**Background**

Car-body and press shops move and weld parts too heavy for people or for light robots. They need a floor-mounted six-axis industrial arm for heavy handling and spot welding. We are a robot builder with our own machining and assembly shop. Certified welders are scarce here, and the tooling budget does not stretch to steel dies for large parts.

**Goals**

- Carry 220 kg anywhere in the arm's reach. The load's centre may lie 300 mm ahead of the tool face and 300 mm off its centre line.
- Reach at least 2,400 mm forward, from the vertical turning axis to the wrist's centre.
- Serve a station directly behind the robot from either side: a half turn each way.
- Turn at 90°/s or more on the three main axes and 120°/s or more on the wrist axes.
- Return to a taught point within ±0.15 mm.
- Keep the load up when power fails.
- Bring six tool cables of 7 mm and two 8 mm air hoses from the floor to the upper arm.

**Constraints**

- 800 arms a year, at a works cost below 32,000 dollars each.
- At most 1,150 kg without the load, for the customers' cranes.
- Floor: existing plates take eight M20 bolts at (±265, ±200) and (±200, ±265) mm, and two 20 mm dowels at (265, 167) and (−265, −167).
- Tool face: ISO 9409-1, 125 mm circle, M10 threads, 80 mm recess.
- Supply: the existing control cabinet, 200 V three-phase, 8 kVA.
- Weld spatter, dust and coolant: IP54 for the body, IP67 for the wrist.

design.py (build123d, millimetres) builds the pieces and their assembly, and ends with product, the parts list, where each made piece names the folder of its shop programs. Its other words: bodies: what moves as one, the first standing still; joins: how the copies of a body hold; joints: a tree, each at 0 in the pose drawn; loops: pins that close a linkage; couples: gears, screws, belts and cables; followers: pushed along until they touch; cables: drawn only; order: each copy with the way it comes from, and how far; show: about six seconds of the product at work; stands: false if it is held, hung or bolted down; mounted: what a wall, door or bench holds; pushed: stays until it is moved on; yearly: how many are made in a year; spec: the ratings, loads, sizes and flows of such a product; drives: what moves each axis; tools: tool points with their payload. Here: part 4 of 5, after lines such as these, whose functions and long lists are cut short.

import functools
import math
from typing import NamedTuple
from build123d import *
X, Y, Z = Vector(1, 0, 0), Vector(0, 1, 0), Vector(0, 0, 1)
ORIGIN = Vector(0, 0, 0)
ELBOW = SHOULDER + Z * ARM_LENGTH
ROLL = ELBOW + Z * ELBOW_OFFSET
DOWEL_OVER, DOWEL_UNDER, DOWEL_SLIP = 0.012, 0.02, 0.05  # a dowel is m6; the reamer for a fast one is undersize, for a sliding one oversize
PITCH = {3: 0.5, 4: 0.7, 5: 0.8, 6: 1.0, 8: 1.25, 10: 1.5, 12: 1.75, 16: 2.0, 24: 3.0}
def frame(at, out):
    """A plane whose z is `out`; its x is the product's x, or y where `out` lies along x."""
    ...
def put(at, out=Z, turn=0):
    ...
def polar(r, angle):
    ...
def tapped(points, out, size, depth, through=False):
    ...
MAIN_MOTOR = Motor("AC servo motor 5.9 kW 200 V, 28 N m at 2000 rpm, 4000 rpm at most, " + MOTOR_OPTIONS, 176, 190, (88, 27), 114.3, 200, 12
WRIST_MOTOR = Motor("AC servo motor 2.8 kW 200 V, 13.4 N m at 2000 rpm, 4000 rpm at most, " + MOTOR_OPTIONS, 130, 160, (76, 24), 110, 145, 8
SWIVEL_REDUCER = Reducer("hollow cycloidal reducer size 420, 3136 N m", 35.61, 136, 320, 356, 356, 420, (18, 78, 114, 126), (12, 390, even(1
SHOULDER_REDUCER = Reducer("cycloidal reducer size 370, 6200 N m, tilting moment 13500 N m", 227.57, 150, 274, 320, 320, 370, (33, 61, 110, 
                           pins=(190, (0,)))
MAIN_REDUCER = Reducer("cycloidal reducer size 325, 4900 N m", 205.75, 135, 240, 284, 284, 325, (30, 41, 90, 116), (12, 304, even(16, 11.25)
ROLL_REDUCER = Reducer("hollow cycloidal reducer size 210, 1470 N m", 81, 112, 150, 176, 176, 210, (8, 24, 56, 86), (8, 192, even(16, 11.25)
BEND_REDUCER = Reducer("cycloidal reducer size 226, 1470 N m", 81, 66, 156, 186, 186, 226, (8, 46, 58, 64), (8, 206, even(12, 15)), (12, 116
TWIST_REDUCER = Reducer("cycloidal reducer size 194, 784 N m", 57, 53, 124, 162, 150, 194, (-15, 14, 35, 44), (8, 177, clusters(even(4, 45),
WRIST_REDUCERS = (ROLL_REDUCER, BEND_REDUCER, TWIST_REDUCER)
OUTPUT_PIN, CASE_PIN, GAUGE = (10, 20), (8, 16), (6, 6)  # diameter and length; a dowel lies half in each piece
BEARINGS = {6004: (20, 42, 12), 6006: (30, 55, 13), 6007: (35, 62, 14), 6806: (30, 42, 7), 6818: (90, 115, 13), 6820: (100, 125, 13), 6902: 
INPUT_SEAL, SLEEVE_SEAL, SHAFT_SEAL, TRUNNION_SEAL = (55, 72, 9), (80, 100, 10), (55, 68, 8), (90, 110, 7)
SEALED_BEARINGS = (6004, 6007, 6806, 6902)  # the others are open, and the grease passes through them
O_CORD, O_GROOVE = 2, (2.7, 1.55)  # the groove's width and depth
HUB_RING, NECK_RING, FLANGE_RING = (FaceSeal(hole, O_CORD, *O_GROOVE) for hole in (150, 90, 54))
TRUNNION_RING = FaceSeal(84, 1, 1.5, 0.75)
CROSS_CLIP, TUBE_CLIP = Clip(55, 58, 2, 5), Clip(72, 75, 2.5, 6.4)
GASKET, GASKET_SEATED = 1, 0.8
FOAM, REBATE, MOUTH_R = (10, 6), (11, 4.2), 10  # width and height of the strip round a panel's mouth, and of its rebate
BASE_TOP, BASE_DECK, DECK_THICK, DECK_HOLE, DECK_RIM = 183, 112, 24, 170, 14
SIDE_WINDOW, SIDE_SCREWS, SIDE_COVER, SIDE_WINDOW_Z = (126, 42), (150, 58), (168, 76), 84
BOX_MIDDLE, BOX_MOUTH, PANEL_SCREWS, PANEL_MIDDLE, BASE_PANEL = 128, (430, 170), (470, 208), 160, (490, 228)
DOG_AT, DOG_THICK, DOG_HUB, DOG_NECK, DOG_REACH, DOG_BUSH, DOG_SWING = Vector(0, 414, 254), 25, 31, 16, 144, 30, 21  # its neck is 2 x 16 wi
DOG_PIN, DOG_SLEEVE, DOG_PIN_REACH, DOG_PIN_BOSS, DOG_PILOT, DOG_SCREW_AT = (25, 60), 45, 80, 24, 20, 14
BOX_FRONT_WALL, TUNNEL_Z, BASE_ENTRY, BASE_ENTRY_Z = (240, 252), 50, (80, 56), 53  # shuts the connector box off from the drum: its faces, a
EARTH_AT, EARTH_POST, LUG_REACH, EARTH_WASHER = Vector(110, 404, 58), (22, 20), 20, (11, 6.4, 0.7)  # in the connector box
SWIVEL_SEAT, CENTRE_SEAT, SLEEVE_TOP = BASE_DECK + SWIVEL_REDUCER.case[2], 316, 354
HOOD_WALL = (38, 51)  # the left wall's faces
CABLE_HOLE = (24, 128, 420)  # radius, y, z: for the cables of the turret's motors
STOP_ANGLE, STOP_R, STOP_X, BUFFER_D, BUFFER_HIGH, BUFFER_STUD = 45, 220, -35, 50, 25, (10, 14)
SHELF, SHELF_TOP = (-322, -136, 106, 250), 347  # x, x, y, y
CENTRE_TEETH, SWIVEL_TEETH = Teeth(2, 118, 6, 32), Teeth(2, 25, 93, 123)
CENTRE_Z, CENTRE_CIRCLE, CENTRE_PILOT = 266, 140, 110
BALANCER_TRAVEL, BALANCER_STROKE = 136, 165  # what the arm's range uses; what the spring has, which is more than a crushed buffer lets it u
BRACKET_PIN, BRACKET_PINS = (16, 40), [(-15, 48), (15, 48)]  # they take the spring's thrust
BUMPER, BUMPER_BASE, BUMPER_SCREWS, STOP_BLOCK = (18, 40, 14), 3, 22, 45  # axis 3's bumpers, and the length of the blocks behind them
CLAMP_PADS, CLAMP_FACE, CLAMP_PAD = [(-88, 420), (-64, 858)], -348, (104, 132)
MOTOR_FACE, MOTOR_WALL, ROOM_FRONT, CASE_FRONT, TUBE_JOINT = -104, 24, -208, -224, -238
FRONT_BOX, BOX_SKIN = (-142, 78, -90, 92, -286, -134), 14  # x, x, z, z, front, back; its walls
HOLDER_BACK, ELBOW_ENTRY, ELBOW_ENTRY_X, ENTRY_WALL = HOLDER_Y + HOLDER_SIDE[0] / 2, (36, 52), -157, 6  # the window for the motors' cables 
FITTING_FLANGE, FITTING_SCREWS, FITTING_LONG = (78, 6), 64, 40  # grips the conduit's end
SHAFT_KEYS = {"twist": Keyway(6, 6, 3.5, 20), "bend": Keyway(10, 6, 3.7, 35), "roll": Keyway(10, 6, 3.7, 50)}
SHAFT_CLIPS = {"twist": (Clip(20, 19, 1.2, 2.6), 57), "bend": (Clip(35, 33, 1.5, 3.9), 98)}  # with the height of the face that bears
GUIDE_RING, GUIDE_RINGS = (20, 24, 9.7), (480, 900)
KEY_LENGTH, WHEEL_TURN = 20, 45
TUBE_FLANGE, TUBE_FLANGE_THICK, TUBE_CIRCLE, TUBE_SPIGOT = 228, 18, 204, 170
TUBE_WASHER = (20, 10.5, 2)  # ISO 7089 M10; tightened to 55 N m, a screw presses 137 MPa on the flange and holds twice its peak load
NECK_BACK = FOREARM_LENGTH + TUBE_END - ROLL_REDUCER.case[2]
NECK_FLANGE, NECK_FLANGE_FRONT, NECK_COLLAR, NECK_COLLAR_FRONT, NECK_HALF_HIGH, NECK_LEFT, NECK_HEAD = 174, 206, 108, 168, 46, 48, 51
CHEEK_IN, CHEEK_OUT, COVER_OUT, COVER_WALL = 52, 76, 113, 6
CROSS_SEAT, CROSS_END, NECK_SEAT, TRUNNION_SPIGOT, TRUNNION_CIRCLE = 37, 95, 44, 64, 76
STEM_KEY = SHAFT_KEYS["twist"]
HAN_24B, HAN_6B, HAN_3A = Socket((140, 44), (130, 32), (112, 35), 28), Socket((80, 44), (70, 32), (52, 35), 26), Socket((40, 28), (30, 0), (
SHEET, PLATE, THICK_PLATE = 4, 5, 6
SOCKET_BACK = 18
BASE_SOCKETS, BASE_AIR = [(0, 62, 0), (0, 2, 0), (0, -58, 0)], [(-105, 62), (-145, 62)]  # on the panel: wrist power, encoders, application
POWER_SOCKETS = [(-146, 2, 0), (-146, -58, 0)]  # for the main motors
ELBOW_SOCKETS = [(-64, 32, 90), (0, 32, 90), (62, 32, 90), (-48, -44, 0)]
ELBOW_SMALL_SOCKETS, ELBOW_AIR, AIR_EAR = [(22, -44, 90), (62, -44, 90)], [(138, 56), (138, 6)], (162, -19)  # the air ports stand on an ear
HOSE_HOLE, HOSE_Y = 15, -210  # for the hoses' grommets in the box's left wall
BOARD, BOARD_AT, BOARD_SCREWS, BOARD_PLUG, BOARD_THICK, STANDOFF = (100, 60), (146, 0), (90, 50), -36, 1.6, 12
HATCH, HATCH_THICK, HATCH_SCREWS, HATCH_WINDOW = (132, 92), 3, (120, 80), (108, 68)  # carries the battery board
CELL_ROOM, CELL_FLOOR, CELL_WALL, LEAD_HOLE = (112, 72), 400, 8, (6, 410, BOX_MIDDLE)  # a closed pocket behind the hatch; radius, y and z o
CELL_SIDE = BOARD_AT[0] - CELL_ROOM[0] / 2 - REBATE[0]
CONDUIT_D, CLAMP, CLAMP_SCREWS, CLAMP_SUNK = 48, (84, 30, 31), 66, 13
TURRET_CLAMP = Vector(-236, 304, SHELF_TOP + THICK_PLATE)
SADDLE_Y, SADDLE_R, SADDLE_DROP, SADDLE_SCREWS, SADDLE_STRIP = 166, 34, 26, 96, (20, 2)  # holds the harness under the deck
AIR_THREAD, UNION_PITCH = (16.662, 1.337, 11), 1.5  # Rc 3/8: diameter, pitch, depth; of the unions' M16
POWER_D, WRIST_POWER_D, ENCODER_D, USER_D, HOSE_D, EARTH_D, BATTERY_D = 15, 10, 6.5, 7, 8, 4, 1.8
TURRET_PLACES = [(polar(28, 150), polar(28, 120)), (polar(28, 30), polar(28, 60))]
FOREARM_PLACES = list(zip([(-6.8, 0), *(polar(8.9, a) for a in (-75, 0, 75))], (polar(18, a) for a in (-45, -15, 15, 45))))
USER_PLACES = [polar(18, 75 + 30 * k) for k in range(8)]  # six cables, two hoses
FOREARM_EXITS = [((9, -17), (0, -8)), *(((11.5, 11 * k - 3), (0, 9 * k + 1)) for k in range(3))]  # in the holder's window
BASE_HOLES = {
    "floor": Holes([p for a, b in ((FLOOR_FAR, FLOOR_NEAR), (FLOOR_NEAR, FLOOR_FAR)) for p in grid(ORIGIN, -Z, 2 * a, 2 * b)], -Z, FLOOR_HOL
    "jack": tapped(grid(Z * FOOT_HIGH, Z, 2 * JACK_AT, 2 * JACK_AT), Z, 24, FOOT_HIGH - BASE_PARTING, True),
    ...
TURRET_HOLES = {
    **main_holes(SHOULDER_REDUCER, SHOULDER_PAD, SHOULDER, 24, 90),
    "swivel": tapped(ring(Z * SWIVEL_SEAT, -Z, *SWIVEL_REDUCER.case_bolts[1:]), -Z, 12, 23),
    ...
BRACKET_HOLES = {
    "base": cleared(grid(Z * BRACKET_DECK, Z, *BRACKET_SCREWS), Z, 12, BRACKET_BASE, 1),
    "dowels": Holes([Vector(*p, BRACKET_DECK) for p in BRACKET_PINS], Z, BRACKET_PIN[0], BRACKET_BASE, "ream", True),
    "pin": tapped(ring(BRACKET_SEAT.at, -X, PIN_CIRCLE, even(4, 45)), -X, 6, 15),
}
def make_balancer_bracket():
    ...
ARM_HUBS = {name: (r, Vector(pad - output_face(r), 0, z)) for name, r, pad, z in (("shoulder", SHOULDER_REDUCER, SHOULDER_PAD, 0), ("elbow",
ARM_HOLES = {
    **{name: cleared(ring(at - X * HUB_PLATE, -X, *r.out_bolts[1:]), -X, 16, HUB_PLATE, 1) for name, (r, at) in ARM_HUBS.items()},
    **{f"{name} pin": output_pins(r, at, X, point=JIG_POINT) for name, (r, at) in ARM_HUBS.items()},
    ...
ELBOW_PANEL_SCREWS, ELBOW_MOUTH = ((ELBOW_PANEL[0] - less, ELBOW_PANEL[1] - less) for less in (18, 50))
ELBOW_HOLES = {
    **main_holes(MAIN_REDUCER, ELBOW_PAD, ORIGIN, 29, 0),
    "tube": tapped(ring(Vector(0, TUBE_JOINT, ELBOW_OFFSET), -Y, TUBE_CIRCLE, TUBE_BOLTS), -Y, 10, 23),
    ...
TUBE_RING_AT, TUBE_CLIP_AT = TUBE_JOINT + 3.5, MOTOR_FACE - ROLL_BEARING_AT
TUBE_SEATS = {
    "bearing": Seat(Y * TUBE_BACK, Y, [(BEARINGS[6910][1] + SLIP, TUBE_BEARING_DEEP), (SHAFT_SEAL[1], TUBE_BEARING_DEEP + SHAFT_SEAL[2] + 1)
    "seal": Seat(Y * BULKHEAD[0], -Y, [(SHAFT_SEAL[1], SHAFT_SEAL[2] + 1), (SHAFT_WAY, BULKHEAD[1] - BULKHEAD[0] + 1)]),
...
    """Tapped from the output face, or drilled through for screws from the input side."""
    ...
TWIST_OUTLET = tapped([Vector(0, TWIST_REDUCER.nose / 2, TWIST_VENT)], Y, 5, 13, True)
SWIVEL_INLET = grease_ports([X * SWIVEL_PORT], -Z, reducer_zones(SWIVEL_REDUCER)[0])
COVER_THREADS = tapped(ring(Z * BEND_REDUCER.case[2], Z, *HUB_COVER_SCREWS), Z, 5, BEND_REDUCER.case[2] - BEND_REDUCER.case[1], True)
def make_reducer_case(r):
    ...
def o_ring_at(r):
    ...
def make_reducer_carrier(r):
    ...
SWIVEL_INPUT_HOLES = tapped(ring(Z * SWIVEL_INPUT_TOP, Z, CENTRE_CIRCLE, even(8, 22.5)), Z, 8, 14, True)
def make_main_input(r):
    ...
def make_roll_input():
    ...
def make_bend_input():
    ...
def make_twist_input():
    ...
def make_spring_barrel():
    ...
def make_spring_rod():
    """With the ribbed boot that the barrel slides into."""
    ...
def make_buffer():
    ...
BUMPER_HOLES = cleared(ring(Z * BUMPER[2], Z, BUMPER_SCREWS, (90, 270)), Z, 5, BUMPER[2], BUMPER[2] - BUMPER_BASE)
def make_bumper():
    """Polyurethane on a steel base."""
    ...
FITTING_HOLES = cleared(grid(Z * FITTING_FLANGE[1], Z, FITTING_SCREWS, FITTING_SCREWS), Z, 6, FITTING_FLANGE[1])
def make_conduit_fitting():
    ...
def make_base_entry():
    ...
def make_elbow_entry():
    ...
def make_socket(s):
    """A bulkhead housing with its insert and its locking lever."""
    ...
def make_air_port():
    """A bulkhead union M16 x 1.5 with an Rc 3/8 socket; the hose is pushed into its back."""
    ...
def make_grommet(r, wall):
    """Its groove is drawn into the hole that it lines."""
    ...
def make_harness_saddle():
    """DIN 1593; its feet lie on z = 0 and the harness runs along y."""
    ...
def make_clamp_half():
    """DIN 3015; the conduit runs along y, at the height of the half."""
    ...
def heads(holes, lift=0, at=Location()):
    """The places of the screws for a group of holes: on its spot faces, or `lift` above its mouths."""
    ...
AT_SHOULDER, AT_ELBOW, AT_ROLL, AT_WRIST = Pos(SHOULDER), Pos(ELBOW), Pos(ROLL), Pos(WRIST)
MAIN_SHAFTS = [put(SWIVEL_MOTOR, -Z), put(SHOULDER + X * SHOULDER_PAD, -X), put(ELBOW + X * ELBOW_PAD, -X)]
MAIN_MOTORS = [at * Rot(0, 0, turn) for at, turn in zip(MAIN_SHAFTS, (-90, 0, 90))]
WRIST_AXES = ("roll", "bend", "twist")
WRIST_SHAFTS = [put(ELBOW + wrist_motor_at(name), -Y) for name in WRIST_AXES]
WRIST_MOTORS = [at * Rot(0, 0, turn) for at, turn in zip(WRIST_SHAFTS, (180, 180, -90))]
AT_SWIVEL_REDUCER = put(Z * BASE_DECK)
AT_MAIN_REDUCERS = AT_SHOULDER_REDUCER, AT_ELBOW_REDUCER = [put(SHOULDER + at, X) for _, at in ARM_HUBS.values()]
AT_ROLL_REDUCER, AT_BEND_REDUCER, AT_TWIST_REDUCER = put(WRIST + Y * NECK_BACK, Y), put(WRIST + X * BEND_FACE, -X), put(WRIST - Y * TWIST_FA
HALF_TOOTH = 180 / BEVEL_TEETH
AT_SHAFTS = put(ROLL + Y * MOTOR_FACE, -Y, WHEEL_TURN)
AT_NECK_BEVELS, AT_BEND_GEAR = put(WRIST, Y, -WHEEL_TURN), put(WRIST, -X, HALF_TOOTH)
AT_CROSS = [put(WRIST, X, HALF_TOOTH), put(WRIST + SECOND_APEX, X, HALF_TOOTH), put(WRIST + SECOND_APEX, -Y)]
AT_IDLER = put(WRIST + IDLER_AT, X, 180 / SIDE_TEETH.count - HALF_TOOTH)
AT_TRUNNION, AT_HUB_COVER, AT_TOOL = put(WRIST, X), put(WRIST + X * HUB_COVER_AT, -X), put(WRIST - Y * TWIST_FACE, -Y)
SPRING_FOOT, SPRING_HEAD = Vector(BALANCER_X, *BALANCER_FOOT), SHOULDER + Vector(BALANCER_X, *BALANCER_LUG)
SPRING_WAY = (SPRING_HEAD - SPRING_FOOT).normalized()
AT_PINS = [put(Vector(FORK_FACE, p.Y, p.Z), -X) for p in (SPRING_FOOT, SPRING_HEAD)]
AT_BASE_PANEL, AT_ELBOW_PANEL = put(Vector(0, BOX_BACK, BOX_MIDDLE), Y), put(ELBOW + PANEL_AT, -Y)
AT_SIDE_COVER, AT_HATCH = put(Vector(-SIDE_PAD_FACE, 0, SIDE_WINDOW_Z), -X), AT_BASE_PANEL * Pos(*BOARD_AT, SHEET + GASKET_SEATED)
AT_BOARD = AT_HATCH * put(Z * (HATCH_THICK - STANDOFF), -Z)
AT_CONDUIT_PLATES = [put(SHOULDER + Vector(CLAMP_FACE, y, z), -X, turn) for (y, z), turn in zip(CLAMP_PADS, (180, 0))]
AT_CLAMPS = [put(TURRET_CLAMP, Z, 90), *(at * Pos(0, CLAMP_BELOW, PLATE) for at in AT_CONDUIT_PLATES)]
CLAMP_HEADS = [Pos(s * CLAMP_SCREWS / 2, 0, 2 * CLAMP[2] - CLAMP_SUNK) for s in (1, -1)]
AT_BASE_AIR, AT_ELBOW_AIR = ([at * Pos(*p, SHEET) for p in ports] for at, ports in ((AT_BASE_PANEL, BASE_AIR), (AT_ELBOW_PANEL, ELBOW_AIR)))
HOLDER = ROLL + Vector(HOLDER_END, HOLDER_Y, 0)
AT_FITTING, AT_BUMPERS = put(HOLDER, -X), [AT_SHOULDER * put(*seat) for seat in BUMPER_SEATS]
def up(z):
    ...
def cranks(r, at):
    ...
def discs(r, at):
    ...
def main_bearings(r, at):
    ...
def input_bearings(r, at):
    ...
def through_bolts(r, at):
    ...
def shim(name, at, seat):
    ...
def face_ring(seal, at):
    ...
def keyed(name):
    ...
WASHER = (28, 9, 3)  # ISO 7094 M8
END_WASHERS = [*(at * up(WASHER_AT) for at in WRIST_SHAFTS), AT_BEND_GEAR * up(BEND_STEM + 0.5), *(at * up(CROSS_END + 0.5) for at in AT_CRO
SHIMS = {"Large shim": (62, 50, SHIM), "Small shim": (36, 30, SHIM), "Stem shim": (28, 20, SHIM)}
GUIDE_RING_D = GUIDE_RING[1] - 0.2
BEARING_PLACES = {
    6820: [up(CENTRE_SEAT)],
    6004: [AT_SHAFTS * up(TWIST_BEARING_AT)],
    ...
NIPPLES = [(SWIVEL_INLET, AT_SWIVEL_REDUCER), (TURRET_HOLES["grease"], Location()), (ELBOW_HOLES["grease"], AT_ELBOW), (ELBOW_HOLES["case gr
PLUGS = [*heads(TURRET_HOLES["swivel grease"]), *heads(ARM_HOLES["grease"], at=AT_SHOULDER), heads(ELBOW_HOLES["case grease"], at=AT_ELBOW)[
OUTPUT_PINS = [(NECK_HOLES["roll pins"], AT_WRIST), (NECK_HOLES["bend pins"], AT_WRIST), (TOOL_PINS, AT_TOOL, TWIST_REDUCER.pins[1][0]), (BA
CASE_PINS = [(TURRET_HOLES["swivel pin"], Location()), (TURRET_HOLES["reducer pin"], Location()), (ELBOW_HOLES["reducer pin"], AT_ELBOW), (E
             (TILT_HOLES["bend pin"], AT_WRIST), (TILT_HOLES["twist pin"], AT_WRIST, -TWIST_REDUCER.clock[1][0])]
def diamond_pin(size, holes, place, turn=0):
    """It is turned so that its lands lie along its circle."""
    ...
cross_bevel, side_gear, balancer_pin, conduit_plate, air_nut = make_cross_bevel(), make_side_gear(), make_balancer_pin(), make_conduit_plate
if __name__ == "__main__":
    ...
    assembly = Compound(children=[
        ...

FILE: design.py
        *[at * make_cap_screw(16, 50) for at in [*heads(BASE_HOLES["reducer"]), *heads(ARM_HOLES["shoulder"], at=AT_SHOULDER), *heads(ARM_HOLES["elbow"], at=AT_SHOULDER)]],  # Output screw
        AT_SWIVEL_REDUCER * make_cable_sleeve(),  # Cable sleeve-1
        put(Z * (CENTRE_SEAT + 16 + SLEEVE_SEAL[2]), -Z) * make_lip_seal(SLEEVE_SEAL),  # Sleeve seal-1
        up(CENTRE_Z) * make_centre_gear(),  # Centre gear-1
        *[at * make_cap_screw(8, 35) for at in heads(CENTRE_HOLES, at=up(CENTRE_Z))],  # Centre gear screw
        MAIN_SHAFTS[0] * make_swivel_pinion(),  # Swivel pinion-1
        MAIN_SHAFTS[0] * up(SWIVEL_TEETH.z1) * make_cap_screw(10, 75),  # Swivel pinion screw-1

        AT_SHOULDER_REDUCER * make_reducer_case(SHOULDER_REDUCER),  # Shoulder reducer case-1
        AT_SHOULDER_REDUCER * make_reducer_carrier(SHOULDER_REDUCER),  # Shoulder reducer carrier-1
        AT_SHOULDER_REDUCER * make_main_input(SHOULDER_REDUCER),  # Shoulder reducer input-1
        *discs(SHOULDER_REDUCER, AT_SHOULDER_REDUCER),  # Shoulder reducer disc
        *cranks(SHOULDER_REDUCER, AT_SHOULDER_REDUCER),  # Shoulder reducer crank
        *main_bearings(SHOULDER_REDUCER, AT_SHOULDER_REDUCER),  # Shoulder output bearing
        AT_SHOULDER_REDUCER * up(o_ring_at(SHOULDER_REDUCER)) * make_o_ring(on_spigot(SHOULDER_REDUCER.pilot)),  # Shoulder O-ring-1
        *[at * make_cap_screw(12, 70) for at in heads(case_holes(SHOULDER_REDUCER), at=AT_SHOULDER_REDUCER)],  # Shoulder case screw
        AT_ELBOW_REDUCER * make_reducer_case(MAIN_REDUCER),  # Main reducer case-1
        AT_ELBOW_REDUCER * make_reducer_carrier(MAIN_REDUCER),  # Main reducer carrier-1
        AT_ELBOW_REDUCER * make_main_input(MAIN_REDUCER),  # Main reducer input-1
        *discs(MAIN_REDUCER, AT_ELBOW_REDUCER),  # Main reducer disc
        *cranks(MAIN_REDUCER, AT_ELBOW_REDUCER),  # Main reducer crank
        *main_bearings(MAIN_REDUCER, AT_ELBOW_REDUCER),  # Main output bearing
        AT_ELBOW_REDUCER * up(o_ring_at(MAIN_REDUCER)) * make_o_ring(on_spigot(MAIN_REDUCER.pilot)),  # Main O-ring-1
        *[at * make_cap_screw(12, 75) for at in heads(case_holes(MAIN_REDUCER), at=AT_ELBOW_REDUCER)],  # Main case screw
        *[at * put(Z * r.case[2], -Z) * make_cap_screw(10, 50) for at, (r, _) in zip(AT_MAIN_REDUCERS, ARM_HUBS.values())],  # Main input screw
        *[face_ring(HUB_RING, at) for at in AT_MAIN_REDUCERS],  # Hub O-ring
        *[diamond_pin(CASE_PIN, *place) for place in CASE_PINS],  # Case dowel

        Pos(SPRING_FOOT) * make_balancer_bracket(),  # Balancer bracket-1
        *[at * make_cap_screw(12, 40) for at in heads(BRACKET_HOLES["base"], at=Pos(SPRING_FOOT))],  # Bracket screw
        *[at * make_dowel(*BRACKET_PIN) for at in heads(TURRET_HOLES["bracket pins"], -BRACKET_PIN[1] / 2)],  # Bracket dowel
        put(SPRING_FOOT, SPRING_WAY) * make_spring_rod(),  # Gas spring rod-1
        put(SPRING_HEAD, -SPRING_WAY) * make_spring_barrel(),  # Gas spring barrel-1
        *[at * balancer_pin for at in AT_PINS],  # Balancer pin
        *[at * make_cap_screw(6, 20) for place in AT_PINS for at in heads(PIN_HOLES, at=place)],  # Pin screw
        *[at * make_buffer() for name in ("front stop", "back stop") for at in heads(TURRET_HOLES[name])],  # Stop buffer
        *[at * make_bumper() for at in AT_BUMPERS],  # Elbow bumper
        *[at * make_button_screw(5, 12) for place in AT_BUMPERS for at in heads(BUMPER_HOLES, at=place)],  # Bumper screw
        Pos(DOG_AT) * make_swing_dog(),  # Swing dog-1
        Pos(DOG_AT) * make_dog_bush(),  # Dog bush-1
        Pos(DOG_AT + Z * DOG_SCREW_AT) * make_cap_screw(12, 50),  # Dog screw-1
        *[at * make_dowel(DOG_PIN[0] + DOWEL_OVER, DOG_PIN[1]) for at in heads(BASE_HOLES["dog pins"], DOG_THICK - DOG_PIN[1])],  # Dog stop pin
        *[at * make_ring(DOG_SLEEVE, DOG_PIN[0] - 0.4, DOG_THICK) for at in heads(BASE_HOLES["dog pins"])],  # Dog stop sleeve

        WRIST_SHAFTS[0] * make_roll_pinion(),  # Roll pinion-1
        WRIST_SHAFTS[1] * make_bend_pinion(),  # Bend pinion-1
        WRIST_SHAFTS[2] * make_twist_pinion(),  # Twist pinion-1
        AT_SHAFTS * make_roll_wheel(),  # Roll wheel-1
        AT_SHAFTS * make_bend_wheel(),  # Bend wheel-1
        AT_SHAFTS * make_twist_wheel(),  # Twist wheel-1
        AT_SHAFTS * make_roll_shaft(),  # Roll shaft-1
        AT_SHAFTS * make_bend_shaft(),  # Bend shaft-1
        AT_SHAFTS * make_twist_shaft(),  # Twist shaft-1
        *[AT_SHAFTS * up(at) * make_ring(GUIDE_RING_D, *GUIDE_RING[::2]) for at in GUIDE_RINGS],  # Guide ring
        AT_SHAFTS * up(SHAFT_CLIPS["bend"][1]) * make_circlip(SHAFT_CLIPS["bend"][0]),  # Bend circlip-1
        AT_SHAFTS * up(SHAFT_CLIPS["twist"][1]) * make_circlip(SHAFT_CLIPS["twist"][0]),  # Twist circlip-1
        *[keyed(name) * make_key(SHAFT_KEYS[name][:2]) for name in ("roll", "bend")],  # Tube key
        *[at * make_key(STEM_KEY[:2]) for at in [keyed("twist"), AT_BEND_GEAR * Pos(STEM_KEY.floor, 0, BEND_KEY_AT), *(at * Pos(STEM_KEY.floor, 0, CROSS_KEY_AT) for at in AT_CROSS)]],  # Stem key
        *[at * make_ring(*WASHER) for at in END_WASHERS],  # End washer
        *[at * up(WASHER[2]) * make_button_screw(8, 16) for at in END_WASHERS],  # End screw
        *[put(ROLL + s.at - s.out * s.steps[-2][1], s.out) * make_lip_seal(SHAFT_SEAL) for s in (TUBE_SEATS["bearing"], TUBE_SEATS["seal"])],  # Shaft seal
        put(ROLL + Y * TUBE_CLIP_AT, Y) * make_circlip(TUBE_CLIP),  # Tube circlip-1
        put(ROLL + Y * TUBE_RING_AT, Y) * make_o_ring(on_spigot(TUBE_SPIGOT)),  # Tube O-ring-1
        *[at * make_ring(*TUBE_WASHER) for at in heads(ELBOW_HOLES["tube"], TUBE_FLANGE_THICK, AT_ELBOW)],  # Tube washer
        *[at * make_cap_screw(10, 40) for at in heads(ELBOW_HOLES["tube"], TUBE_FLANGE_THICK + TUBE_WASHER[2], AT_ELBOW)],  # Tube screw

        AT_ROLL_REDUCER * make_reducer_case(ROLL_REDUCER),  # Roll reducer case-1
        AT_ROLL_REDUCER * make_reducer_carrier(ROLL_REDUCER),  # Roll reducer carrier-1
        AT_ROLL_REDUCER * Rot(0, 0, -WHEEL_TURN) * make_roll_input(),  # Roll reducer input-1
        *discs(ROLL_REDUCER, AT_ROLL_REDUCER),  # Roll reducer disc
        *cranks(ROLL_REDUCER, AT_ROLL_REDUCER),  # Roll reducer crank
        *main_bearings(ROLL_REDUCER, AT_ROLL_REDUCER),  # Roll output bearing
        *input_bearings(ROLL_REDUCER, AT_ROLL_REDUCER),  # Roll input bearing
        AT_ROLL_REDUCER * up(o_ring_at(ROLL_REDUCER)) * make_o_ring(on_spigot(ROLL_REDUCER.pilot)),  # Roll O-ring-1
        *[at * make_cap_screw(8, 40) for at in heads(case_holes(ROLL_REDUCER), at=AT_ROLL_REDUCER)],  # Roll case screw
        *[at * make_cap_screw(10, 45) for at in heads(carrier_holes(ROLL_REDUCER), NECK_BACK - NECK_FLANGE_FRONT, AT_ROLL_REDUCER)],  # Roll carrier screw
        face_ring(NECK_RING, AT_ROLL_REDUCER),  # Neck O-ring-1
        *[diamond_pin(OUTPUT_PIN, *place) for place in OUTPUT_PINS],  # Output pin
        AT_NECK_BEVELS * make_bend_bevel(),  # Bend bevel-1
        AT_NECK_BEVELS * make_twist_bevel(),  # Twist bevel-1
        shim("Large shim", AT_NECK_BEVELS, NECK_SEAT),  # Large shim-1
        *[shim("Small shim", at, seat) for at, seat in [(AT_NECK_BEVELS, TWIST_SEAT), *((at, CROSS_SEAT) for at in AT_CROSS)]],  # Small shim
        shim("Stem shim", AT_BEND_GEAR, NECK_SEAT),  # Stem shim-1
        AT_NECK_BEVELS * up(NECK_BACK - SPACER[2]) * make_bearing_spacer(),  # Bearing spacer-1

        AT_BEND_REDUCER * make_reducer_case(BEND_REDUCER),  # Bend reducer case-1
        AT_BEND_REDUCER * make_reducer_carrier(BEND_REDUCER),  # Bend reducer carrier-1
        AT_BEND_REDUCER * Rot(0, 0, HALF_TOOTH) * make_bend_input(),  # Bend reducer input-1
        *discs(BEND_REDUCER, AT_BEND_REDUCER),  # Bend reducer disc
        *cranks(BEND_REDUCER, AT_BEND_REDUCER),  # Bend reducer crank
        *main_bearings(BEND_REDUCER, AT_BEND_REDUCER),  # Bend output bearing
        *input_bearings(BEND_REDUCER, AT_BEND_REDUCER),  # Bend input bearing
        AT_BEND_REDUCER * up(o_ring_at(BEND_REDUCER)) * make_o_ring(on_spigot(BEND_REDUCER.pilot)),  # Bend O-ring-1
        *[at * make_cap_screw(8, 30) for at in heads(TILT_HOLES["bend"], BEND_REDUCER.case[2] - BEND_REDUCER.case[1], AT_WRIST)],  # Bend case screw
        *[at * make_cap_screw(5, 16) for at in heads(HUB_COVER_HOLES[0], at=AT_HUB_COVER)],  # Hub cover screw
        *[at * make_cap_screw(12, 75) for at in through_bolts(BEND_REDUCER, AT_BEND_REDUCER)],  # Bend carrier screw
        AT_WRIST * put(*BELL_GROOVE[1:]) * make_o_ring(in_bore(BEND_REDUCER.carrier)),  # Bell O-ring-1
        AT_BEND_GEAR * make_bend_gear(),  # Bend gear-1
        AT_TRUNNION * make_trunnion(),  # Trunnion-1
        face_ring(TRUNNION_RING, AT_TRUNNION * up(NECK_LEFT)),  # Trunnion O-ring-1
        *[at * make_cap_screw(6, 25) for at in heads(TRUNNION_HOLES, at=AT_TRUNNION)],  # Trunnion screw
        AT_TRUNNION * up(CHEEK_IN + 1) * make_lip_seal(TRUNNION_SEAL),  # Trunnion seal-1
        *[at * cross_bevel for at in AT_CROSS],  # Cross bevel
        *[at * side_gear for at in AT_CROSS[:2]],  # Side gear
        AT_CROSS[1] * up(CLIP_AT) * make_circlip(CROSS_CLIP),  # Circlip-1
        AT_IDLER * make_idler_gear(),  # Idler gear-1
        AT_IDLER * make_idler_pin(),  # Idler pin-1
        *[at * make_dowel(6, 20) for at in heads(TILT_HOLES["dowels"], -11, AT_WRIST)],  # Cover dowel
        AT_TRUNNION * up(CHEEK_OUT) * make_cover_gasket(),  # Cover gasket-1
        *[at * make_cap_screw(6, 40) for at in heads(COVER_HOLES[0], at=AT_WRIST)],  # Cover screw

        AT_TWIST_REDUCER * make_reducer_case(TWIST_REDUCER),  # Twist reducer case-1
        AT_TWIST_REDUCER * make_reducer_carrier(TWIST_REDUCER),  # Twist reducer carrier-1
        AT_TWIST_REDUCER * make_twist_input(),  # Twist reducer input-1
        *discs(TWIST_REDUCER, AT_TWIST_REDUCER),  # Twist reducer disc
        *cranks(TWIST_REDUCER, AT_TWIST_REDUCER),  # Twist reducer crank
        *main_bearings(TWIST_REDUCER, AT_TWIST_REDUCER),  # Twist output bearing
        *input_bearings(TWIST_REDUCER, AT_TWIST_REDUCER),  # Twist input bearing
        AT_TWIST_REDUCER * up(o_ring_at(TWIST_REDUCER)) * make_o_ring(on_spigot(TWIST_REDUCER.pilot)),  # Twist O-ring-1
        *[at * make_cap_screw(8, 25) for at in heads(case_holes(TWIST_REDUCER), at=AT_TWIST_REDUCER)],  # Twist case screw
        heads(TWIST_OUTLET, -0.2, AT_TWIST_REDUCER)[0] * make_plug(5, 5),  # Twist plug-1
        face_ring(FLANGE_RING, AT_TOOL * put(ORIGIN, -Z)),  # Flange O-ring-1
        *[at * make_cap_screw(12, 25) for at in heads(TOOL_HOLES[2], at=AT_TOOL)],  # Flange screw

        *[at * make_inner_ring(6820) for at in BEARING_PLACES[6820]],  # Bearing 6820 inner
        *[at * make_outer_ring(6820) for at in BEARING_PLACES[6820]],  # Bearing 6820 outer
        *[at * make_inner_ring(6004) for at in BEARING_PLACES[6004]],  # Bearing 6004 inner
        *[at * make_outer_ring(6004) for at in BEARING_PLACES[6004]],  # Bearing 6004 outer
        *[at * make_inner_ring(6007) for at in BEARING_PLACES[6007]],  # Bearing 6007 inner
        *[at * make_outer_ring(6007) for at in BEARING_PLACES[6007]],  # Bearing 6007 outer
        *[at * make_inner_ring(6910) for at in BEARING_PLACES[6910]],  # Bearing 6910 inner
        *[at * make_outer_ring(6910) for at in BEARING_PLACES[6910]],  # Bearing 6910 outer
        *[at * make_inner_ring(6806) for at in BEARING_PLACES[6806]],  # Bearing 6806 inner
        *[at * make_outer_ring(6806) for at in BEARING_PLACES[6806]],  # Bearing 6806 outer
        *[at * make_inner_ring(6006) for at in BEARING_PLACES[6006]],  # Bearing 6006 inner
        *[at * make_outer_ring(6006) for at in BEARING_PLACES[6006]],  # Bearing 6006 outer
        *[at * make_inner_ring(6818) for at in BEARING_PLACES[6818]],  # Bearing 6818 inner
        *[at * make_outer_ring(6818) for at in BEARING_PLACES[6818]],  # Bearing 6818 outer
        *[at * make_inner_ring(6902) for at in BEARING_PLACES[6902]],  # Bearing 6902 inner
        *[at * make_outer_ring(6902) for at in BEARING_PLACES[6902]],  # Bearing 6902 outer
        *[heads(holes, at=at)[0] * make_grease_nipple() for holes, at in NIPPLES],  # Grease nipple
        *[at * make_plug(10, 8) for at in PLUGS],  # Grease plug

        AT_BASE_PANEL * make_connector_panel(),  # Connector panel-1
        AT_ELBOW_PANEL * make_application_panel(),  # Application panel-1
        AT_SIDE_COVER * make_inspection_cover(),  # Inspection cover-1
        AT_BASE_PANEL * make_foam_frame(BOX_MOUTH),  # Connector panel seal-1
        AT_ELBOW_PANEL * make_foam_frame(ELBOW_MOUTH),  # Application panel seal-1
        AT_SIDE_COVER * make_foam_frame(SIDE_WINDOW),  # Inspection cover seal-1
        put(EARTH_AT, Y) * make_earth_lug(),  # Earth lug-1
        put(EARTH_AT + Y, Y) * make_ring(*EARTH_WASHER),  # Earth washer-1
        put(EARTH_AT + Y * (1 + EARTH_WASHER[2]), Y) * make_cap_screw(6, 10),  # Earth screw-1
        AT_BASE_PANEL * Pos(*BOARD_AT) * make_foam_frame(CELL_ROOM),  # Cell room seal-1
        put(Vector(CELL_SIDE, *LEAD_HOLE[1:]), -X) * make_grommet(LEAD_HOLE[0], REBATE[0]),  # Lead grommet-1
        *[at * make_cap_screw(6, 12) for at in [*heads(BASE_HOLES["panel"], SHEET), *heads(BASE_HOLES["side"], SHEET), *heads(ELBOW_HOLES["panel"], SHEET, AT_ELBOW)]],  # Panel screw
        *[AT_BASE_PANEL * Pos(u, v, SHEET) * Rot(0, 0, turn) * make_socket(HAN_24B) for u, v, turn in BASE_SOCKETS],  # Base socket
        *[AT_BASE_PANEL * Pos(u, v, SHEET) * Rot(0, 0, turn) * make_socket(HAN_24B) for u, v, turn in POWER_SOCKETS],  # Power socket
        *[AT_ELBOW_PANEL * Pos(u, v, SHEET) * Rot(0, 0, turn) * make_socket(HAN_6B) for u, v, turn in ELBOW_SOCKETS],  # User socket

        *[AT_ELBOW_PANEL * Pos(u, v, SHEET) * Rot(0, 0, turn) * make_socket(HAN_3A) for u, v, turn in ELBOW_SMALL_SOCKETS],  # Gun encoder socket
        *[at * Pos(p + Z * 4) * make_cap_screw(4, 8) for at, points in ((AT_BASE_PANEL, BASE_SOCKET_SCREWS), (AT_ELBOW_PANEL, ELBOW_SOCKET_SCREWS)) for p in points],  # Socket screw
        *[AT_ELBOW_PANEL * Pos(p + Z * 4) * make_cap_screw(3, 8) for p in ELBOW_SMALL_SCREWS],  # Small socket screw
        *[at * make_air_port() for at in AT_BASE_AIR + AT_ELBOW_AIR],  # Air port
        *[at * put(-Z * SHEET, -Z) * air_nut for at in AT_BASE_AIR + AT_ELBOW_AIR],  # Air port nut
        *[at * make_grommet(HOSE_HOLE / 2, BOX_SKIN) for at in heads(ELBOW_HOLES["hoses"], at=AT_ELBOW)],  # Hose grommet
        AT_FITTING * make_conduit_fitting(),  # Conduit fitting-1
        *[at * make_cap_screw(6, 16) for at in heads(FITTING_HOLES, at=AT_FITTING)],  # Fitting screw
        put(ROLL + Vector(ELBOW_ENTRY_X, HOLDER_BACK, 0), Y) * make_elbow_entry(),  # Elbow cable entry-1
        put(Vector(0, BOX_FRONT_WALL[1], BASE_ENTRY_Z), Y) * make_base_entry(),  # Base cable entry-1
        AT_HATCH * make_battery_hatch(),  # Battery hatch-1
        AT_HATCH * up(-GASKET_SEATED) * make_hatch_gasket(),  # Hatch gasket-1
        *[AT_HATCH * Pos(u, v, HATCH_THICK) * make_cap_screw(4, 8) for u, v, _ in HATCH_HOLES],  # Hatch screw
        AT_BOARD * make_battery_board(),  # Battery board-1
        *[AT_HATCH * put(p, -Z) * make_standoff() for p in STANDOFFS],  # Standoff
        *[AT_BOARD * Pos(u, v, BOARD_THICK) * make_cap_screw(3, 8) for u, v, _ in BATTERY_BOARD.holes],  # Board screw
        up(SHELF_TOP) * make_clamp_arm(),  # Clamp arm-1
        *[at * make_cap_screw(8, 16) for at in heads(TURRET_HOLES["clamp arm"], THICK_PLATE)],  # Clamp arm screw
        *[at * conduit_plate for at in AT_CONDUIT_PLATES],  # Conduit plate
        *[at * make_cap_screw(6, 16) for at in heads(ARM_HOLES["plates"], PLATE, AT_SHOULDER)],  # Conduit plate screw
        *[at * side * make_clamp_half() for at in AT_CLAMPS for side in (Location(), put(Z * 2 * CLAMP[2], -Z))],  # Clamp half
        *[AT_CLAMPS[0] * at * make_cap_screw(6, 55) for at in CLAMP_HEADS],  # Turret clamp screw
        *[place * at * make_cap_screw(6, 65) for place in AT_CLAMPS[1:] for at in CLAMP_HEADS],  # Arm clamp screw
        put(Vector(0, SADDLE_Y, BASE_DECK - DECK_THICK), -Z) * make_harness_saddle(),  # Harness saddle-1
        *[at * make_cap_screw(6, 12) for at in heads(BASE_HOLES["saddle"], SADDLE_STRIP[1])],  # Saddle screw
        put(Vector(HOOD_WALL[1], *CABLE_HOLE[1:]), X) * make_grommet(CABLE_HOLE[0], HOOD_WALL[1] - HOOD_WALL[0]),  # Cable grommet-1
    ])


# ======== The harness. A run lies on one body: its ends, and its corners with their radii. Between two runs a cable hangs free.

CONDUIT_R, CONDUIT_X = 3 * CONDUIT_D + 2, CLAMP_FACE - PLATE - CLAMP[2]
LOW_CLAMP, HIGH_CLAMP = ((at * up(CLAMP[2])).position for at in AT_CLAMPS[1:])
TURRET_Z = TURRET_CLAMP.Z + CLAMP[2]
BASE_RUN = [(Vector(0, 292, TUNNEL_Z), 0), (Z * TUNNEL_Z, 62), (Z * (BASE_DECK + 4), 0)]
TURRET_RUN = [(Z * SLEEVE_TOP, 0), (Z * 445, 62), (Vector(-90, 78, 440), 100), (Vector(-90, TURRET_CLAMP.Y, TURRET_Z), CONDUIT_R),
              (Vector(CONDUIT_X, TURRET_CLAMP.Y, TURRET_Z), CONDUIT_R), (Vector(CONDUIT_X, -40, TURRET_Z - 20), 0)]
CONDUIT_START = TURRET_RUN[2][0] + 0.24 * (TURRET_RUN[3][0] - TURRET_RUN[2][0])
ARM_RUN = [(LOW_CLAMP - Z * 40, 0), (LOW_CLAMP + Z * 120, 400), (HIGH_CLAMP - Z * 120, 400), (HIGH_CLAMP + Z * 72, CONDUIT_R),
           (ELBOW + Vector(CONDUIT_X - 16, 66, 0), CONDUIT_R), (ELBOW + Vector(CONDUIT_X - 16, 66, 70), 0)]


def beside(run, u, v):
    """The run of a cable that lies at (u, v) in the bundle."""
    way = (run[1][0] - run[0][0]).normalized()
    off = frame(ORIGIN, way).from_local_coords((u, v))
    moved = [(run[0][0] + off, 0)]
    for (p, r), (q, _) in zip(run[1:], run[2:]):
        onward = (q - p).normalized()
        mitre, inward = (way + onward).normalized(), (onward - way * onward.dot(way)).normalized()
        moved.append((p + off - way * (off.dot(mitre) / way.dot(mitre)), r - off.dot(inward)))
        off, way = off - mitre * (2 * off.dot(mitre)), onward
    return [*moved, (run[-1][0] + off, 0)]


def cable(d, runs, finish="black rubber"):
    """A corner without a radius is bent to a little over three diameters."""
    through = []
    for body, run in runs.items():
        ways = [(q - p).normalized() for (p, _), (q, _) in zip(run, run[1:])]
        points = [(run[0][0], ways[0])]
        for (p, r), a, b in zip(run[1:], ways, ways[1:]):
            r, half = r or 3.1 * d, math.radians(a.get_angle(b)) / 2
            if half > 0.6:
                points += [(p - a * (r * math.tan(half)), a), (p + (b - a).normalized() * (r / math.cos(half) - r), (a + b).normalized()), (p + b * (r * math.tan(half)), b)]
            else:
                points += [(p - a * (r * math.tan(half)), a), (p + b * (r * math.tan(half)), b)]
        through += [[body, [round(c, 2) for c in p], [round(c, 4) for c in way]] for p, way in [*points, (run[-1][0], ways[-1])]]
    return {"d": d, "finish": finish, "through": through}


def corners(*points):
    return [(Vector(p), 0) for p in points]


def socket_back(at, socket, along=0):
    return (at * Pos(socket[0] + along, socket[1], SHEET - SOCKET_BACK)).position


def from_base(start, u, v):
    tunnel = beside(BASE_RUN, u, v)
    return [*corners(start, start - Y * 40), *tunnel]


def plug_at(at, m, k):
    """The mouth of a motor's power (0) or encoder (1) plug."""
    return (at * Pos(motor_plugs(m)[k])).position


def turret_motor_cable(motor, k):
    """Up the sleeve, and out of the hood's left wall."""
    (u, v), plug = TURRET_PLACES[motor][k], plug_at(MAIN_MOTORS[motor], MAIN_MOTOR, k)
    y, z = CABLE_HOLE[1] + (9, -9)[motor], CABLE_HOLE[2] + (-9, 9)[k]
    outside = [(plug.X, y, z), (plug.X, 60, plug.Z)] if motor else [(104, y, z), (plug.X, 200 - 30 * k, z + 40), (plug.X, 200 - 30 * k, plug.Z)]
    start = socket_back(AT_BASE_PANEL, BASE_SOCKETS[1], math.copysign(44, u)) if k else socket_back(AT_BASE_PANEL, POWER_SOCKETS[0], math.copysign(24, u))
    return cable((POWER_D, ENCODER_D)[k], {"base": from_base(start, u, v), "turret": corners((u, v, SLEEVE_TOP), (u, v, z), (-4, y, z), *outside, plug)})


def conduit_cable(d, start, place, ending, finish="black rubber"):
    """From the base through the conduit into the elbow's holder; `ending` gives its corners from there."""
    entry = HOLDER + frame(ORIGIN, X).from_local_coords(place)
    return cable(d, {"base": from_base(start, *place), "turret": beside(TURRET_RUN, *place), "lower arm": beside(ARM_RUN, *place), "forearm": corners(entry - X * FITTING_LONG, *ending(entry))}, finish)


def forearm_motor_cable(motor, k):
    """Out of the holder's back, past the motor plate and down clear of the arm's stop blocks, to the elbow's motor (0) or a wrist motor (1 to 3)."""
    plug = plug_at(WRIST_MOTORS[motor - 1], WRIST_MOTOR, k) if motor else plug_at(MAIN_MOTORS[2], MAIN_MOTOR, k)
    (u, v), back = FOREARM_EXITS[motor][k], ELBOW.Y + (150, 132, 134, 120)[motor] + 12 * k
    x, z, low = ELBOW_ENTRY_X + u, ROLL.Z + v, ROLL.Z + v - 45
    rest = [(plug.X, back, plug.Z)] if motor else [(36 - 14 * k, back, low), (36 - 14 * k, back - 30, plug.Z - 50), (plug.X, plug.Y, plug.Z - 50)]
    start = socket_back(AT_BASE_PANEL, BASE_SOCKETS[k], (24, 8, -24, -8)[motor]) if motor or k else socket_back(AT_BASE_PANEL, POWER_SOCKETS[1])
    return conduit_cable(ENCODER_D if k else WRIST_POWER_D if motor else POWER_D, start, FOREARM_PLACES[motor][k],
                         lambda entry: [(x, entry.Y, z), (x, ELBOW.Y + MOTOR_FACE + 14, z), (x + 16, back, low), *rest, plug])


def user_cable(k, start, ending, d=USER_D, finish="black rubber"):
    """Down the duct into the elbow's box; `ending` gives its corners from the duct's foot."""
    u, v = polar(10.5, 45 * k)
    duct = [ELBOW + Vector(u - 88, v - 190, 164), ELBOW + Vector(u - 88, v - 190, 86), ELBOW + Vector(u - 88, v / 2 - 216, 60)]
    return conduit_cable(d, start, USER_PLACES[k], lambda entry: [(-138, (entry.Y + duct[0].Y) / 2, entry.Z), *duct[:2], *ending(duct[2])], finish)


def application_cable(k, socket):
    end = socket_back(AT_ELBOW_PANEL, socket)
    return user_cable(k, socket_back(AT_BASE_PANEL, BASE_SOCKETS[2], 16 * k - 40), lambda foot: [foot, end + Y * 40, end])


def air_hose(k):
    """Across the box and out of its left wall, to the back of its port."""
    start, end = ((ports[k] * up(-14)).position for ports in (AT_BASE_AIR, AT_ELBOW_AIR))
    y = ELBOW.Y + HOSE_Y
    return user_cable(6 + k, start, lambda foot: [(foot.X, y - 10, ELBOW.Z + 20), (0, y, end.Z), (end.X, y, end.Z), end], HOSE_D, "blue plastic")


def battery_lead(pin, finish):
    """Through the grommet to the encoders' socket, with a loop that lets the hatch come out."""
    plug, end = (AT_BOARD * Pos(BOARD_PLUG, pin, BOARD_THICK + 6)).position, socket_back(AT_BASE_PANEL, BASE_SOCKETS[1], 53)
    near, far, turn = LEAD_HOLE[1] + 14, LEAD_HOLE[1], BOARD_AT[0] + 44
    return cable(BATTERY_D, {"base": corners(*((x, y, plug.Z) for x, y in ((plug.X, plug.Y), (plug.X, near), (turn, near), (turn, far), (end.X, far), (end.X, end.Y))))}, finish)


EARTH_START, EARTH_END = socket_back(AT_BASE_PANEL, BASE_SOCKETS[0], 53), EARTH_AT + Vector(-LUG_REACH, 3, 0)
CABLES = [
    cable(CONDUIT_D, {"turret": [(CONDUIT_START, 0), *TURRET_RUN[3:]], "lower arm": ARM_RUN, "forearm": corners(HOLDER - X * FITTING_LONG, HOLDER)}, "black plastic"),
    *(turret_motor_cable(motor, k) for motor in range(2) for k in (0, 1)),
    *(forearm_motor_cable(motor, k) for motor in range(4) for k in (0, 1)),
    *(application_cable(k, socket) for k, socket in enumerate(ELBOW_SOCKETS + ELBOW_SMALL_SOCKETS)), air_hose(0), air_hose(1),
    battery_lead(1.25, "red plastic"), battery_lead(-1.25, "black plastic"),
    cable(EARTH_D, {"base": corners((EARTH_START.X, EARTH_START.Y, EARTH_END.Z), (EARTH_START.X, EARTH_END.Y, EARTH_END.Z), EARTH_END)}, "green plastic"),
]


# ======== The product

def n(name, first=1, last=None):
    """The copies of a piece, from first to last."""
    return [f"{name}-{k}" for k in range(first, (last or first) + 1)]


def one(*names):
    return [f"{name}-1" for name in names]


def nth(name, k, each):
    """The k-th set of `each` copies."""
    return n(name, (k - 1) * each + 1, k * each)


def made(material, finish):
    return {"material": material, "finish": finish}


def screw(d, length):
    return {"bought": f"ISO4762 M{d}x{length} 12.9 with locking patch", "finish": "blackened steel"}


def threads(*groups):
    return [{"male": False, "d": h.d, "pitch": h.pitch, "from": tuple(p), "to": tuple(p - h.out * h.depth)} for h in groups if h.kind == "tap" for p in h.points]


def stud(d, length, fine=0):
    return [{"male": True, "d": d, "pitch": fine or PITCH[d], "from": (0, 0, 0), "to": (0, 0, -length)}]


def unit(name, kg, parts):
    """The parts of a bought unit: each with its share of the mass, its material and its finish."""
    return {piece: {"bought": name, "grams": round(1000 * kg * share), "material": material, "finish": finish, **({"threads": rest[0]} if rest and rest[0] else {})}
            for piece, (share, material, finish, *rest) in parts.items()}


def motor_pieces(title, m):
    return unit(m.name, m.kg, {
        f"{title} frame": (0.22, "aluminium", "black paint"), f"{title} stator": (0.36, "steel", "copper"),
        f"{title} rotor": (0.22, "steel", "steel", threads(tapped([Z * m.reach], Z, m.end_screw, 2.2 * m.end_screw))),
        f"{title} bearing": (0.018, "steel", "steel"), f"{title} brake": (0.14, "steel", "zinc steel"),
        f"{title} encoder": (0.012, "plastic", "green plastic"), f"{title} cap": (0.012, "aluminium", "black paint")})


def reducer_pieces(title, r, finish, in_input=(), in_case=(), in_carrier=()):
    return unit(r.name, r.kg, {
        f"{title} reducer case": (0.3, "steel", finish, threads(*in_case)), f"{title} reducer carrier": (0.46, "steel", "steel", threads(carrier_holes(r), *in_carrier)),
        f"{title} reducer input": (0.04 if r.journal else 0.02, "steel", "steel", threads(*in_input)), f"{title} reducer disc": (0.055, "steel", "steel"),
        f"{title} reducer crank": (0.012 if r in WRIST_REDUCERS else 0.02, "steel", "steel"), f"{title} output bearing": (0.02, "steel", "steel"),
        **({f"{title} input bearing": (0.005, "steel", "steel")} if r.journal else {})})


def rubber(name, **more):
    return {"bought": name, "material": "rubber NBR", "finish": "black rubber", **more}


def o_ring(hole, cord=O_CORD):
    return rubber(f"O-ring {hole:.0f} x {cord} NBR")


def hard_dowel(size, kind="dowel pin ISO 8734"):
    return {"bought": "hardened {} {} x {}".format(kind, *size), "material": "steel", "finish": "steel"}


def circlip(c):
    return {"bought": f"circlip DIN {472 if c.groove > c.bore else 471} {c.bore} x {c.thick}", "material": "spring steel", "finish": "blackened steel", "flexible": True}


def foam_strip(size):
    length = 10 * math.ceil((2 * sum(size) + 4 * REBATE[0]) / 10)
    return {"bought": "self-adhesive EPDM foam strip {} x {}, {} long".format(*FOAM, length), "material": "foam", "finish": "black rubber"}


def lip_seal(size, compound="NBR"):
    return rubber("lip seal DIN 3760 A {} x {} x {} {}".format(*size, compound), material=f"rubber {compound}")


def motor_fixed(title, k):
    return [f"{title} {part}-{k}" for part in ("frame", "stator", "brake", "encoder", "cap")] + nth(f"{title} bearing", k, 2)


def case_side(title):
    return one(f"{title} reducer case") + n(f"{title} output bearing", 1, 2)


def carrier_side(title):
    journals = 2 if title.lower() in WRIST_AXES else 1 if title == "Swivel" else 0
    return one(f"{title} reducer carrier") + n(f"{title} reducer disc", 1, 2) + n(f"{title} reducer crank", 1, 3) + n(f"{title} input bearing", 1, 2)[:journals]


def whole_reducer(title):
    return case_side(title) + carrier_side(title) + one(f"{title} reducer input")


def fitted_motor(title, k):
    return motor_fixed(title, k) + n(f"{title} O-ring", k) + nth(f"{title} screw", k, 4)


def inner(number, first=1, last=None):
    return n(f"Bearing {number} inner", first, last)


def outer(number, first=1, last=None):
    return n(f"Bearing {number} outer", first, last)


def ends(k):
    return n("End washer", k) + n("End screw", k)


def hinge(name, on, at, axis, moves=None, **more):
    return {"name": name, "type": "hinge", "on": on, "moves": moves or name, "at": tuple(at), "axis": tuple(axis), **more}


def reduced(follows, drive, title, r, sign=1):
    return {"follows": follows, "drive": drive, "ratio": sign * r.ratio, "between": one(f"{title} reducer input", f"{title} reducer carrier"), "unit": True}


def meshed(follows, drive, ratio, *between):
    return {"follows": follows, "drive": drive, "ratio": ratio, "between": list(between)}


def step(names, way, travel):
    return {"put": names, "from": tuple(way), "travel": travel}


def first(*names):
    return {"put": list(names)}


def stretched(name):
    return {"put": [name], "in_place": "opened"}


def bearing(number, k, way, travel):
    return step(inner(number, k) + outer(number, k), way, travel)


def grouped(name, steps, way, travel):
    return [{"group": name, "steps": steps}, step([f"@{name}"], way, travel)]


def end_steps(k, way):
    return [step(n("End washer", k), way, 60), step(n("End screw", k), way, 75)]


def way_of(at, local=X):
    """A direction of a placed piece, in the product."""
    return (at * Pos(local)).position - at.position


def round_the_tube(name, angles, travel):
    """A ring of screws or washers is brought in from both sides."""
    return [{"put": [f"{name}-{k}" for k, a in enumerate(angles, 1) if side * math.cos(math.radians(a)) > 0], "path": [(0, -travel, 0), (side * 200, 0, 0)]} for side in (1, -1)]


def motor_steps(title, k, way, geared):
    steps = [first(*motor_fixed(title, k), f"{title} rotor-{k}"), stretched(f"{title} O-ring-{k}"), *geared]
    return [*grouped(f"{title} {k}", steps, way, 140), step(nth(f"{title} screw", k, 4), way, 240)]


def main_joint_steps(title, k):
    """The shoulder's (1) or elbow's (2) reducer goes into its housing from the right, then its motor from the left."""
    return [step(n("Input seal", k + 1), X, 40), step(n("Case dowel", k + 1), -X, 80),
            *grouped(f"{title.lower()} reducer", [first(*case_side(title), *carrier_side(title)), stretched(f"{title} O-ring-1")], -X, 170), step(n(f"{title} case screw", 1, 16), -X, 90),
            *motor_steps("Main motor", k + 1, X, [step(one(f"{title} reducer input"), -X, 70), step(n("Main input screw", k), -X, 60)])]


PAINT, GEAR_STEEL = "light grey paint", made("case-hardening steel 16MnCr5", "steel")
MADE = {
    "Base": made("ductile iron", PAINT), "Turret": made("ductile iron", PAINT), "Lower arm": made("ductile iron", PAINT), "Elbow housing": made("aluminium A356", PAINT),
    "Forearm tube": made("aluminium A356", PAINT), "Wrist neck": made("ductile iron", PAINT), "Tilt housing": made("ductile iron", PAINT),
    "Gear cover": made("aluminium 6061-T6", PAINT), "Hub cover": made("aluminium 6061-T6", PAINT), "Tool flange": made("alloy steel 42CrMo4", "blackened steel"),
    "Balancer bracket": made("ductile iron", PAINT), "Balancer pin": made("alloy steel 42CrMo4", "blackened steel"),
    "Swing dog": made("structural steel S355", PAINT), "Dog bush": made("steel C45", "zinc steel"), "Cable sleeve": made("steel C45", "steel"),
    **dict.fromkeys(["Centre gear", "Swivel pinion", "Roll pinion", "Bend pinion", "Twist pinion", "Roll wheel", "Bend wheel", "Twist wheel",
                     "Bend bevel", "Twist bevel", "Bend gear", "Cross bevel", "Side gear", "Idler gear"], GEAR_STEEL),
    **dict.fromkeys(["Roll shaft", "Bend shaft", "Twist shaft", "Trunnion", "Idler pin"], made("alloy steel 42CrMo4", "steel")),
    "Bearing spacer": made("mild steel S235", "steel"),
    **dict.fromkeys(["Connector panel", "Application panel"], made("mild steel S235", PAINT)),
    **dict.fromkeys(["Inspection cover", "Conduit plate", "Clamp arm"], made("mild steel S235", "black paint")),
    "Battery board": made("FR4", "green plastic"), "Battery hatch": made("mild steel S235", PAINT),
    **dict.fromkeys(["Cover gasket", "Hatch gasket"], made("rubber NBR", "black rubber")),
}
GAS_SPRING = f"nitrogen gas spring 35 kN rising to 41 kN at {BALANCER_TRAVEL}, {BALANCER_STROKE} stroke, with charging valve, bushed eyes and boot"
BOUGHT = {
    **motor_pieces("Main motor", MAIN_MOTOR), **motor_pieces("Wrist motor", WRIST_MOTOR),
    **reducer_pieces("Swivel", SWIVEL_REDUCER, "steel", [SWIVEL_INPUT_HOLES], in_carrier=[SWIVEL_INLET]), **reducer_pieces("Shoulder", SHOULDER_REDUCER, PAINT), **reducer_pieces("Main", MAIN_REDUCER, "steel"),
    **reducer_pieces("Roll", ROLL_REDUCER, PAINT), **reducer_pieces("Bend", BEND_REDUCER, PAINT, in_case=[COVER_THREADS]), **reducer_pieces("Twist", TWIST_REDUCER, "black paint", in_case=[TWIST_OUTLET]),
    **unit(GAS_SPRING, 19, {"Gas spring barrel": (0.55, "steel", "black paint"), "Gas spring rod": (0.45, "steel", "black paint")}),
    **{f"Bearing {number} {side}": {"bought": "ball bearing {}{}, {} x {} x {}".format(number, "-2RS" * (number in SEALED_BEARINGS), *size), "material": "steel", "finish": "steel"}
       for number, size in BEARINGS.items() for side in ("inner", "outer")},
    "Main motor O-ring": o_ring(on_spigot(MAIN_MOTOR.pilot)), "Wrist motor O-ring": o_ring(on_spigot(WRIST_MOTOR.pilot)), "Swivel O-ring": o_ring(on_spigot(SWIVEL_REDUCER.pilot)), "Main O-ring": o_ring(on_spigot(MAIN_REDUCER.pilot)),
    "Roll O-ring": o_ring(on_spigot(ROLL_REDUCER.pilot)), "Bend O-ring": o_ring(on_spigot(BEND_REDUCER.pilot)), "Twist O-ring": o_ring(on_spigot(TWIST_REDUCER.pilot)),
    "Tube O-ring": o_ring(on_spigot(TUBE_SPIGOT)), "Shoulder O-ring": o_ring(on_spigot(SHOULDER_REDUCER.pilot)), "Neck O-ring": o_ring(*NECK_RING[:2]), "Bell O-ring": o_ring(in_bore(BEND_REDUCER.carrier)),
    "Hub O-ring": o_ring(*HUB_RING[:2]), "Trunnion O-ring": o_ring(*TRUNNION_RING[:2]), "Flange O-ring": o_ring(*FLANGE_RING[:2]),
    "Connector panel seal": foam_strip(BOX_MOUTH), "Application panel seal": foam_strip(ELBOW_MOUTH), "Inspection cover seal": foam_strip(SIDE_WINDOW), "Cell room seal": foam_strip(CELL_ROOM),
    "Input seal": lip_seal(INPUT_SEAL, "FKM"), "Sleeve seal": lip_seal(SLEEVE_SEAL), "Shaft seal": lip_seal(SHAFT_SEAL), "Trunnion seal": lip_seal(TRUNNION_SEAL),
    "Main motor screw": screw(12, 35), "Wrist motor screw": screw(8, 25), "Swivel case screw": screw(12, 55), "Output screw": screw(16, 50), "Centre gear screw": screw(8, 35),
    "Swivel pinion screw": screw(10, 75), "Main input screw": screw(10, 50), "Shoulder case screw": screw(12, 70), "Main case screw": screw(12, 75), "Bracket screw": screw(12, 40), "Pin screw": screw(6, 20), "Dog screw": screw(12, 50),
    "Tube screw": screw(10, 40), "Tube washer": {"bought": "ISO7089 M10", "finish": "zinc steel"}, "Hub cover screw": screw(5, 16), "Fitting screw": screw(6, 16), "Bumper screw": {"bought": "ISO7380 M5x12 10.9 with locking patch"},
    "Roll case screw": screw(8, 40), "Roll carrier screw": screw(10, 45), "Bend case screw": screw(8, 30), "Bend carrier screw": screw(12, 75), "Trunnion screw": screw(6, 25),
    "Cover screw": screw(6, 40), "Twist case screw": screw(8, 25), "Flange screw": screw(12, 25), "Panel screw": screw(6, 12), "Socket screw": screw(4, 8), "Small socket screw": screw(3, 8),
    "Board screw": screw(3, 8), "Clamp arm screw": screw(8, 16), "Conduit plate screw": screw(6, 16), "Turret clamp screw": screw(6, 55), "Arm clamp screw": screw(6, 65), "Hatch screw": screw(4, 8),
    "Earth screw": {"bought": "ISO4762 M6x10", "finish": "zinc steel"}, "Earth lug": {"bought": "ring terminal DIN 46234 6-6", "material": "copper", "finish": "tin"},
    "Earth washer": {"bought": "serrated lock washer DIN 6798 A 6.4", "material": "spring steel", "finish": "zinc steel"},
    "End screw": {"bought": "ISO7380 M8x16 10.9 with locking patch"}, "End washer": {"bought": "large washer ISO 7094 M8", "material": "steel", "finish": "zinc steel"},
    "Tube key": {"bought": "parallel key DIN 6885-3 A 10 x 6 x 20", "material": "steel", "finish": "steel"}, "Stem key": {"bought": "parallel key DIN 6885 A 6 x 6 x 20", "material": "steel", "finish": "steel"},
    "Circlip": circlip(CROSS_CLIP), "Tube circlip": circlip(TUBE_CLIP), **{f"{name.title()} circlip": circlip(c) for name, (c, _) in SHAFT_CLIPS.items()},
    **{name: {"bought": "shim ring {1} x {0} x {2}".format(*size), "material": "steel", "finish": "steel"} for name, size in SHIMS.items()},
    "Guide ring": {"bought": "split guide ring {} x {} x {}, PTFE with bronze".format(*GUIDE_RING), "material": "PTFE", "finish": "brown plastic", "flexible": True},
    "Dog stop pin": hard_dowel(DOG_PIN), "Output pin": hard_dowel(OUTPUT_PIN, "diamond locating pin"), "Bracket dowel": {"bought": "ISO2338 {}x{}".format(*BRACKET_PIN)}, "Cover dowel": {"bought": "ISO2338 6x20"},
    "Case dowel": hard_dowel(CASE_PIN, "diamond locating pin"),
    "Standoff": {"bought": f"blind self-clinching standoff M3 x {STANDOFF}", "material": "steel", "finish": "zinc steel", "threads": threads(STANDOFF_THREAD)},
    "Grease plug": {"bought": "taper plug DIN 906 M10x1", "material": "steel", "finish": "zinc steel", "threads": stud(10, 8, 1)}, "Twist plug": {"bought": "ISO4026 M5x5 with sealing patch"},
    "Grease nipple": {"bought": "grease nipple DIN 71412 A M10x1", "material": "steel", "finish": "zinc steel", "threads": stud(10, 6, 1)},

    "Stop buffer": {"bought": f"polyurethane buffer {BUFFER_D} x {BUFFER_HIGH} with M{BUFFER_STUD[0]} stud", "material": "TPU", "finish": "black rubber", "threads": stud(*BUFFER_STUD), "grams": 110},
    "Elbow bumper": {"bought": "polyurethane bumper {} x {} x {} on a steel base, for two M5".format(*BUMPER), "material": "TPU", "finish": "black rubber", "grams": 24},
    "Dog stop sleeve": {"bought": f"polyurethane sleeve {DOG_SLEEVE} x {DOG_PIN[0]} x {DOG_THICK}, 95 Shore A", "material": "TPU", "finish": "black rubber"},
    "Power socket": {"bought": "bulkhead connector Han 24B with K 6/6 insert, 100 A 690 V", "material": "aluminium", "finish": "grey paint", "grams": 420},
    "Base socket": {"bought": "bulkhead connector Han 24B modular, 40 A 500 V", "material": "aluminium", "finish": "grey paint", "grams": 330},
    "User socket": {"bought": "bulkhead connector Han 6B with 24DD or 10EE insert", "material": "aluminium", "finish": "grey paint", "grams": 170},
    "Gun encoder socket": {"bought": "bulkhead connector Han 3A with 8D insert", "material": "aluminium", "finish": "grey paint", "grams": 45},
    "Air port": {"bought": "bulkhead union M16x1.5, Rc 3/8 to 8 mm hose", "material": "brass", "finish": "nickel",
                 "threads": [*stud(16, 14, UNION_PITCH), {"male": False, "d": AIR_THREAD[0], "pitch": AIR_THREAD[1], "from": (0, 0, 14), "to": (0, 0, 14 - AIR_THREAD[2])}]},
    "Air port nut": {"bought": f"ISO4035 M16x{UNION_PITCH}"},
    "Harness saddle": {"bought": "saddle clamp DIN 1593, 68", "material": "steel", "finish": "zinc steel"}, "Saddle screw": screw(6, 12), "Cable grommet": rubber("cable grommet 41 x 48 x 13"),
    "Lead grommet": rubber("cable grommet 5 x 12 x 11"), "Hose grommet": rubber(f"cable grommet {HOSE_D} x {HOSE_HOLE} x {BOX_SKIN}"),
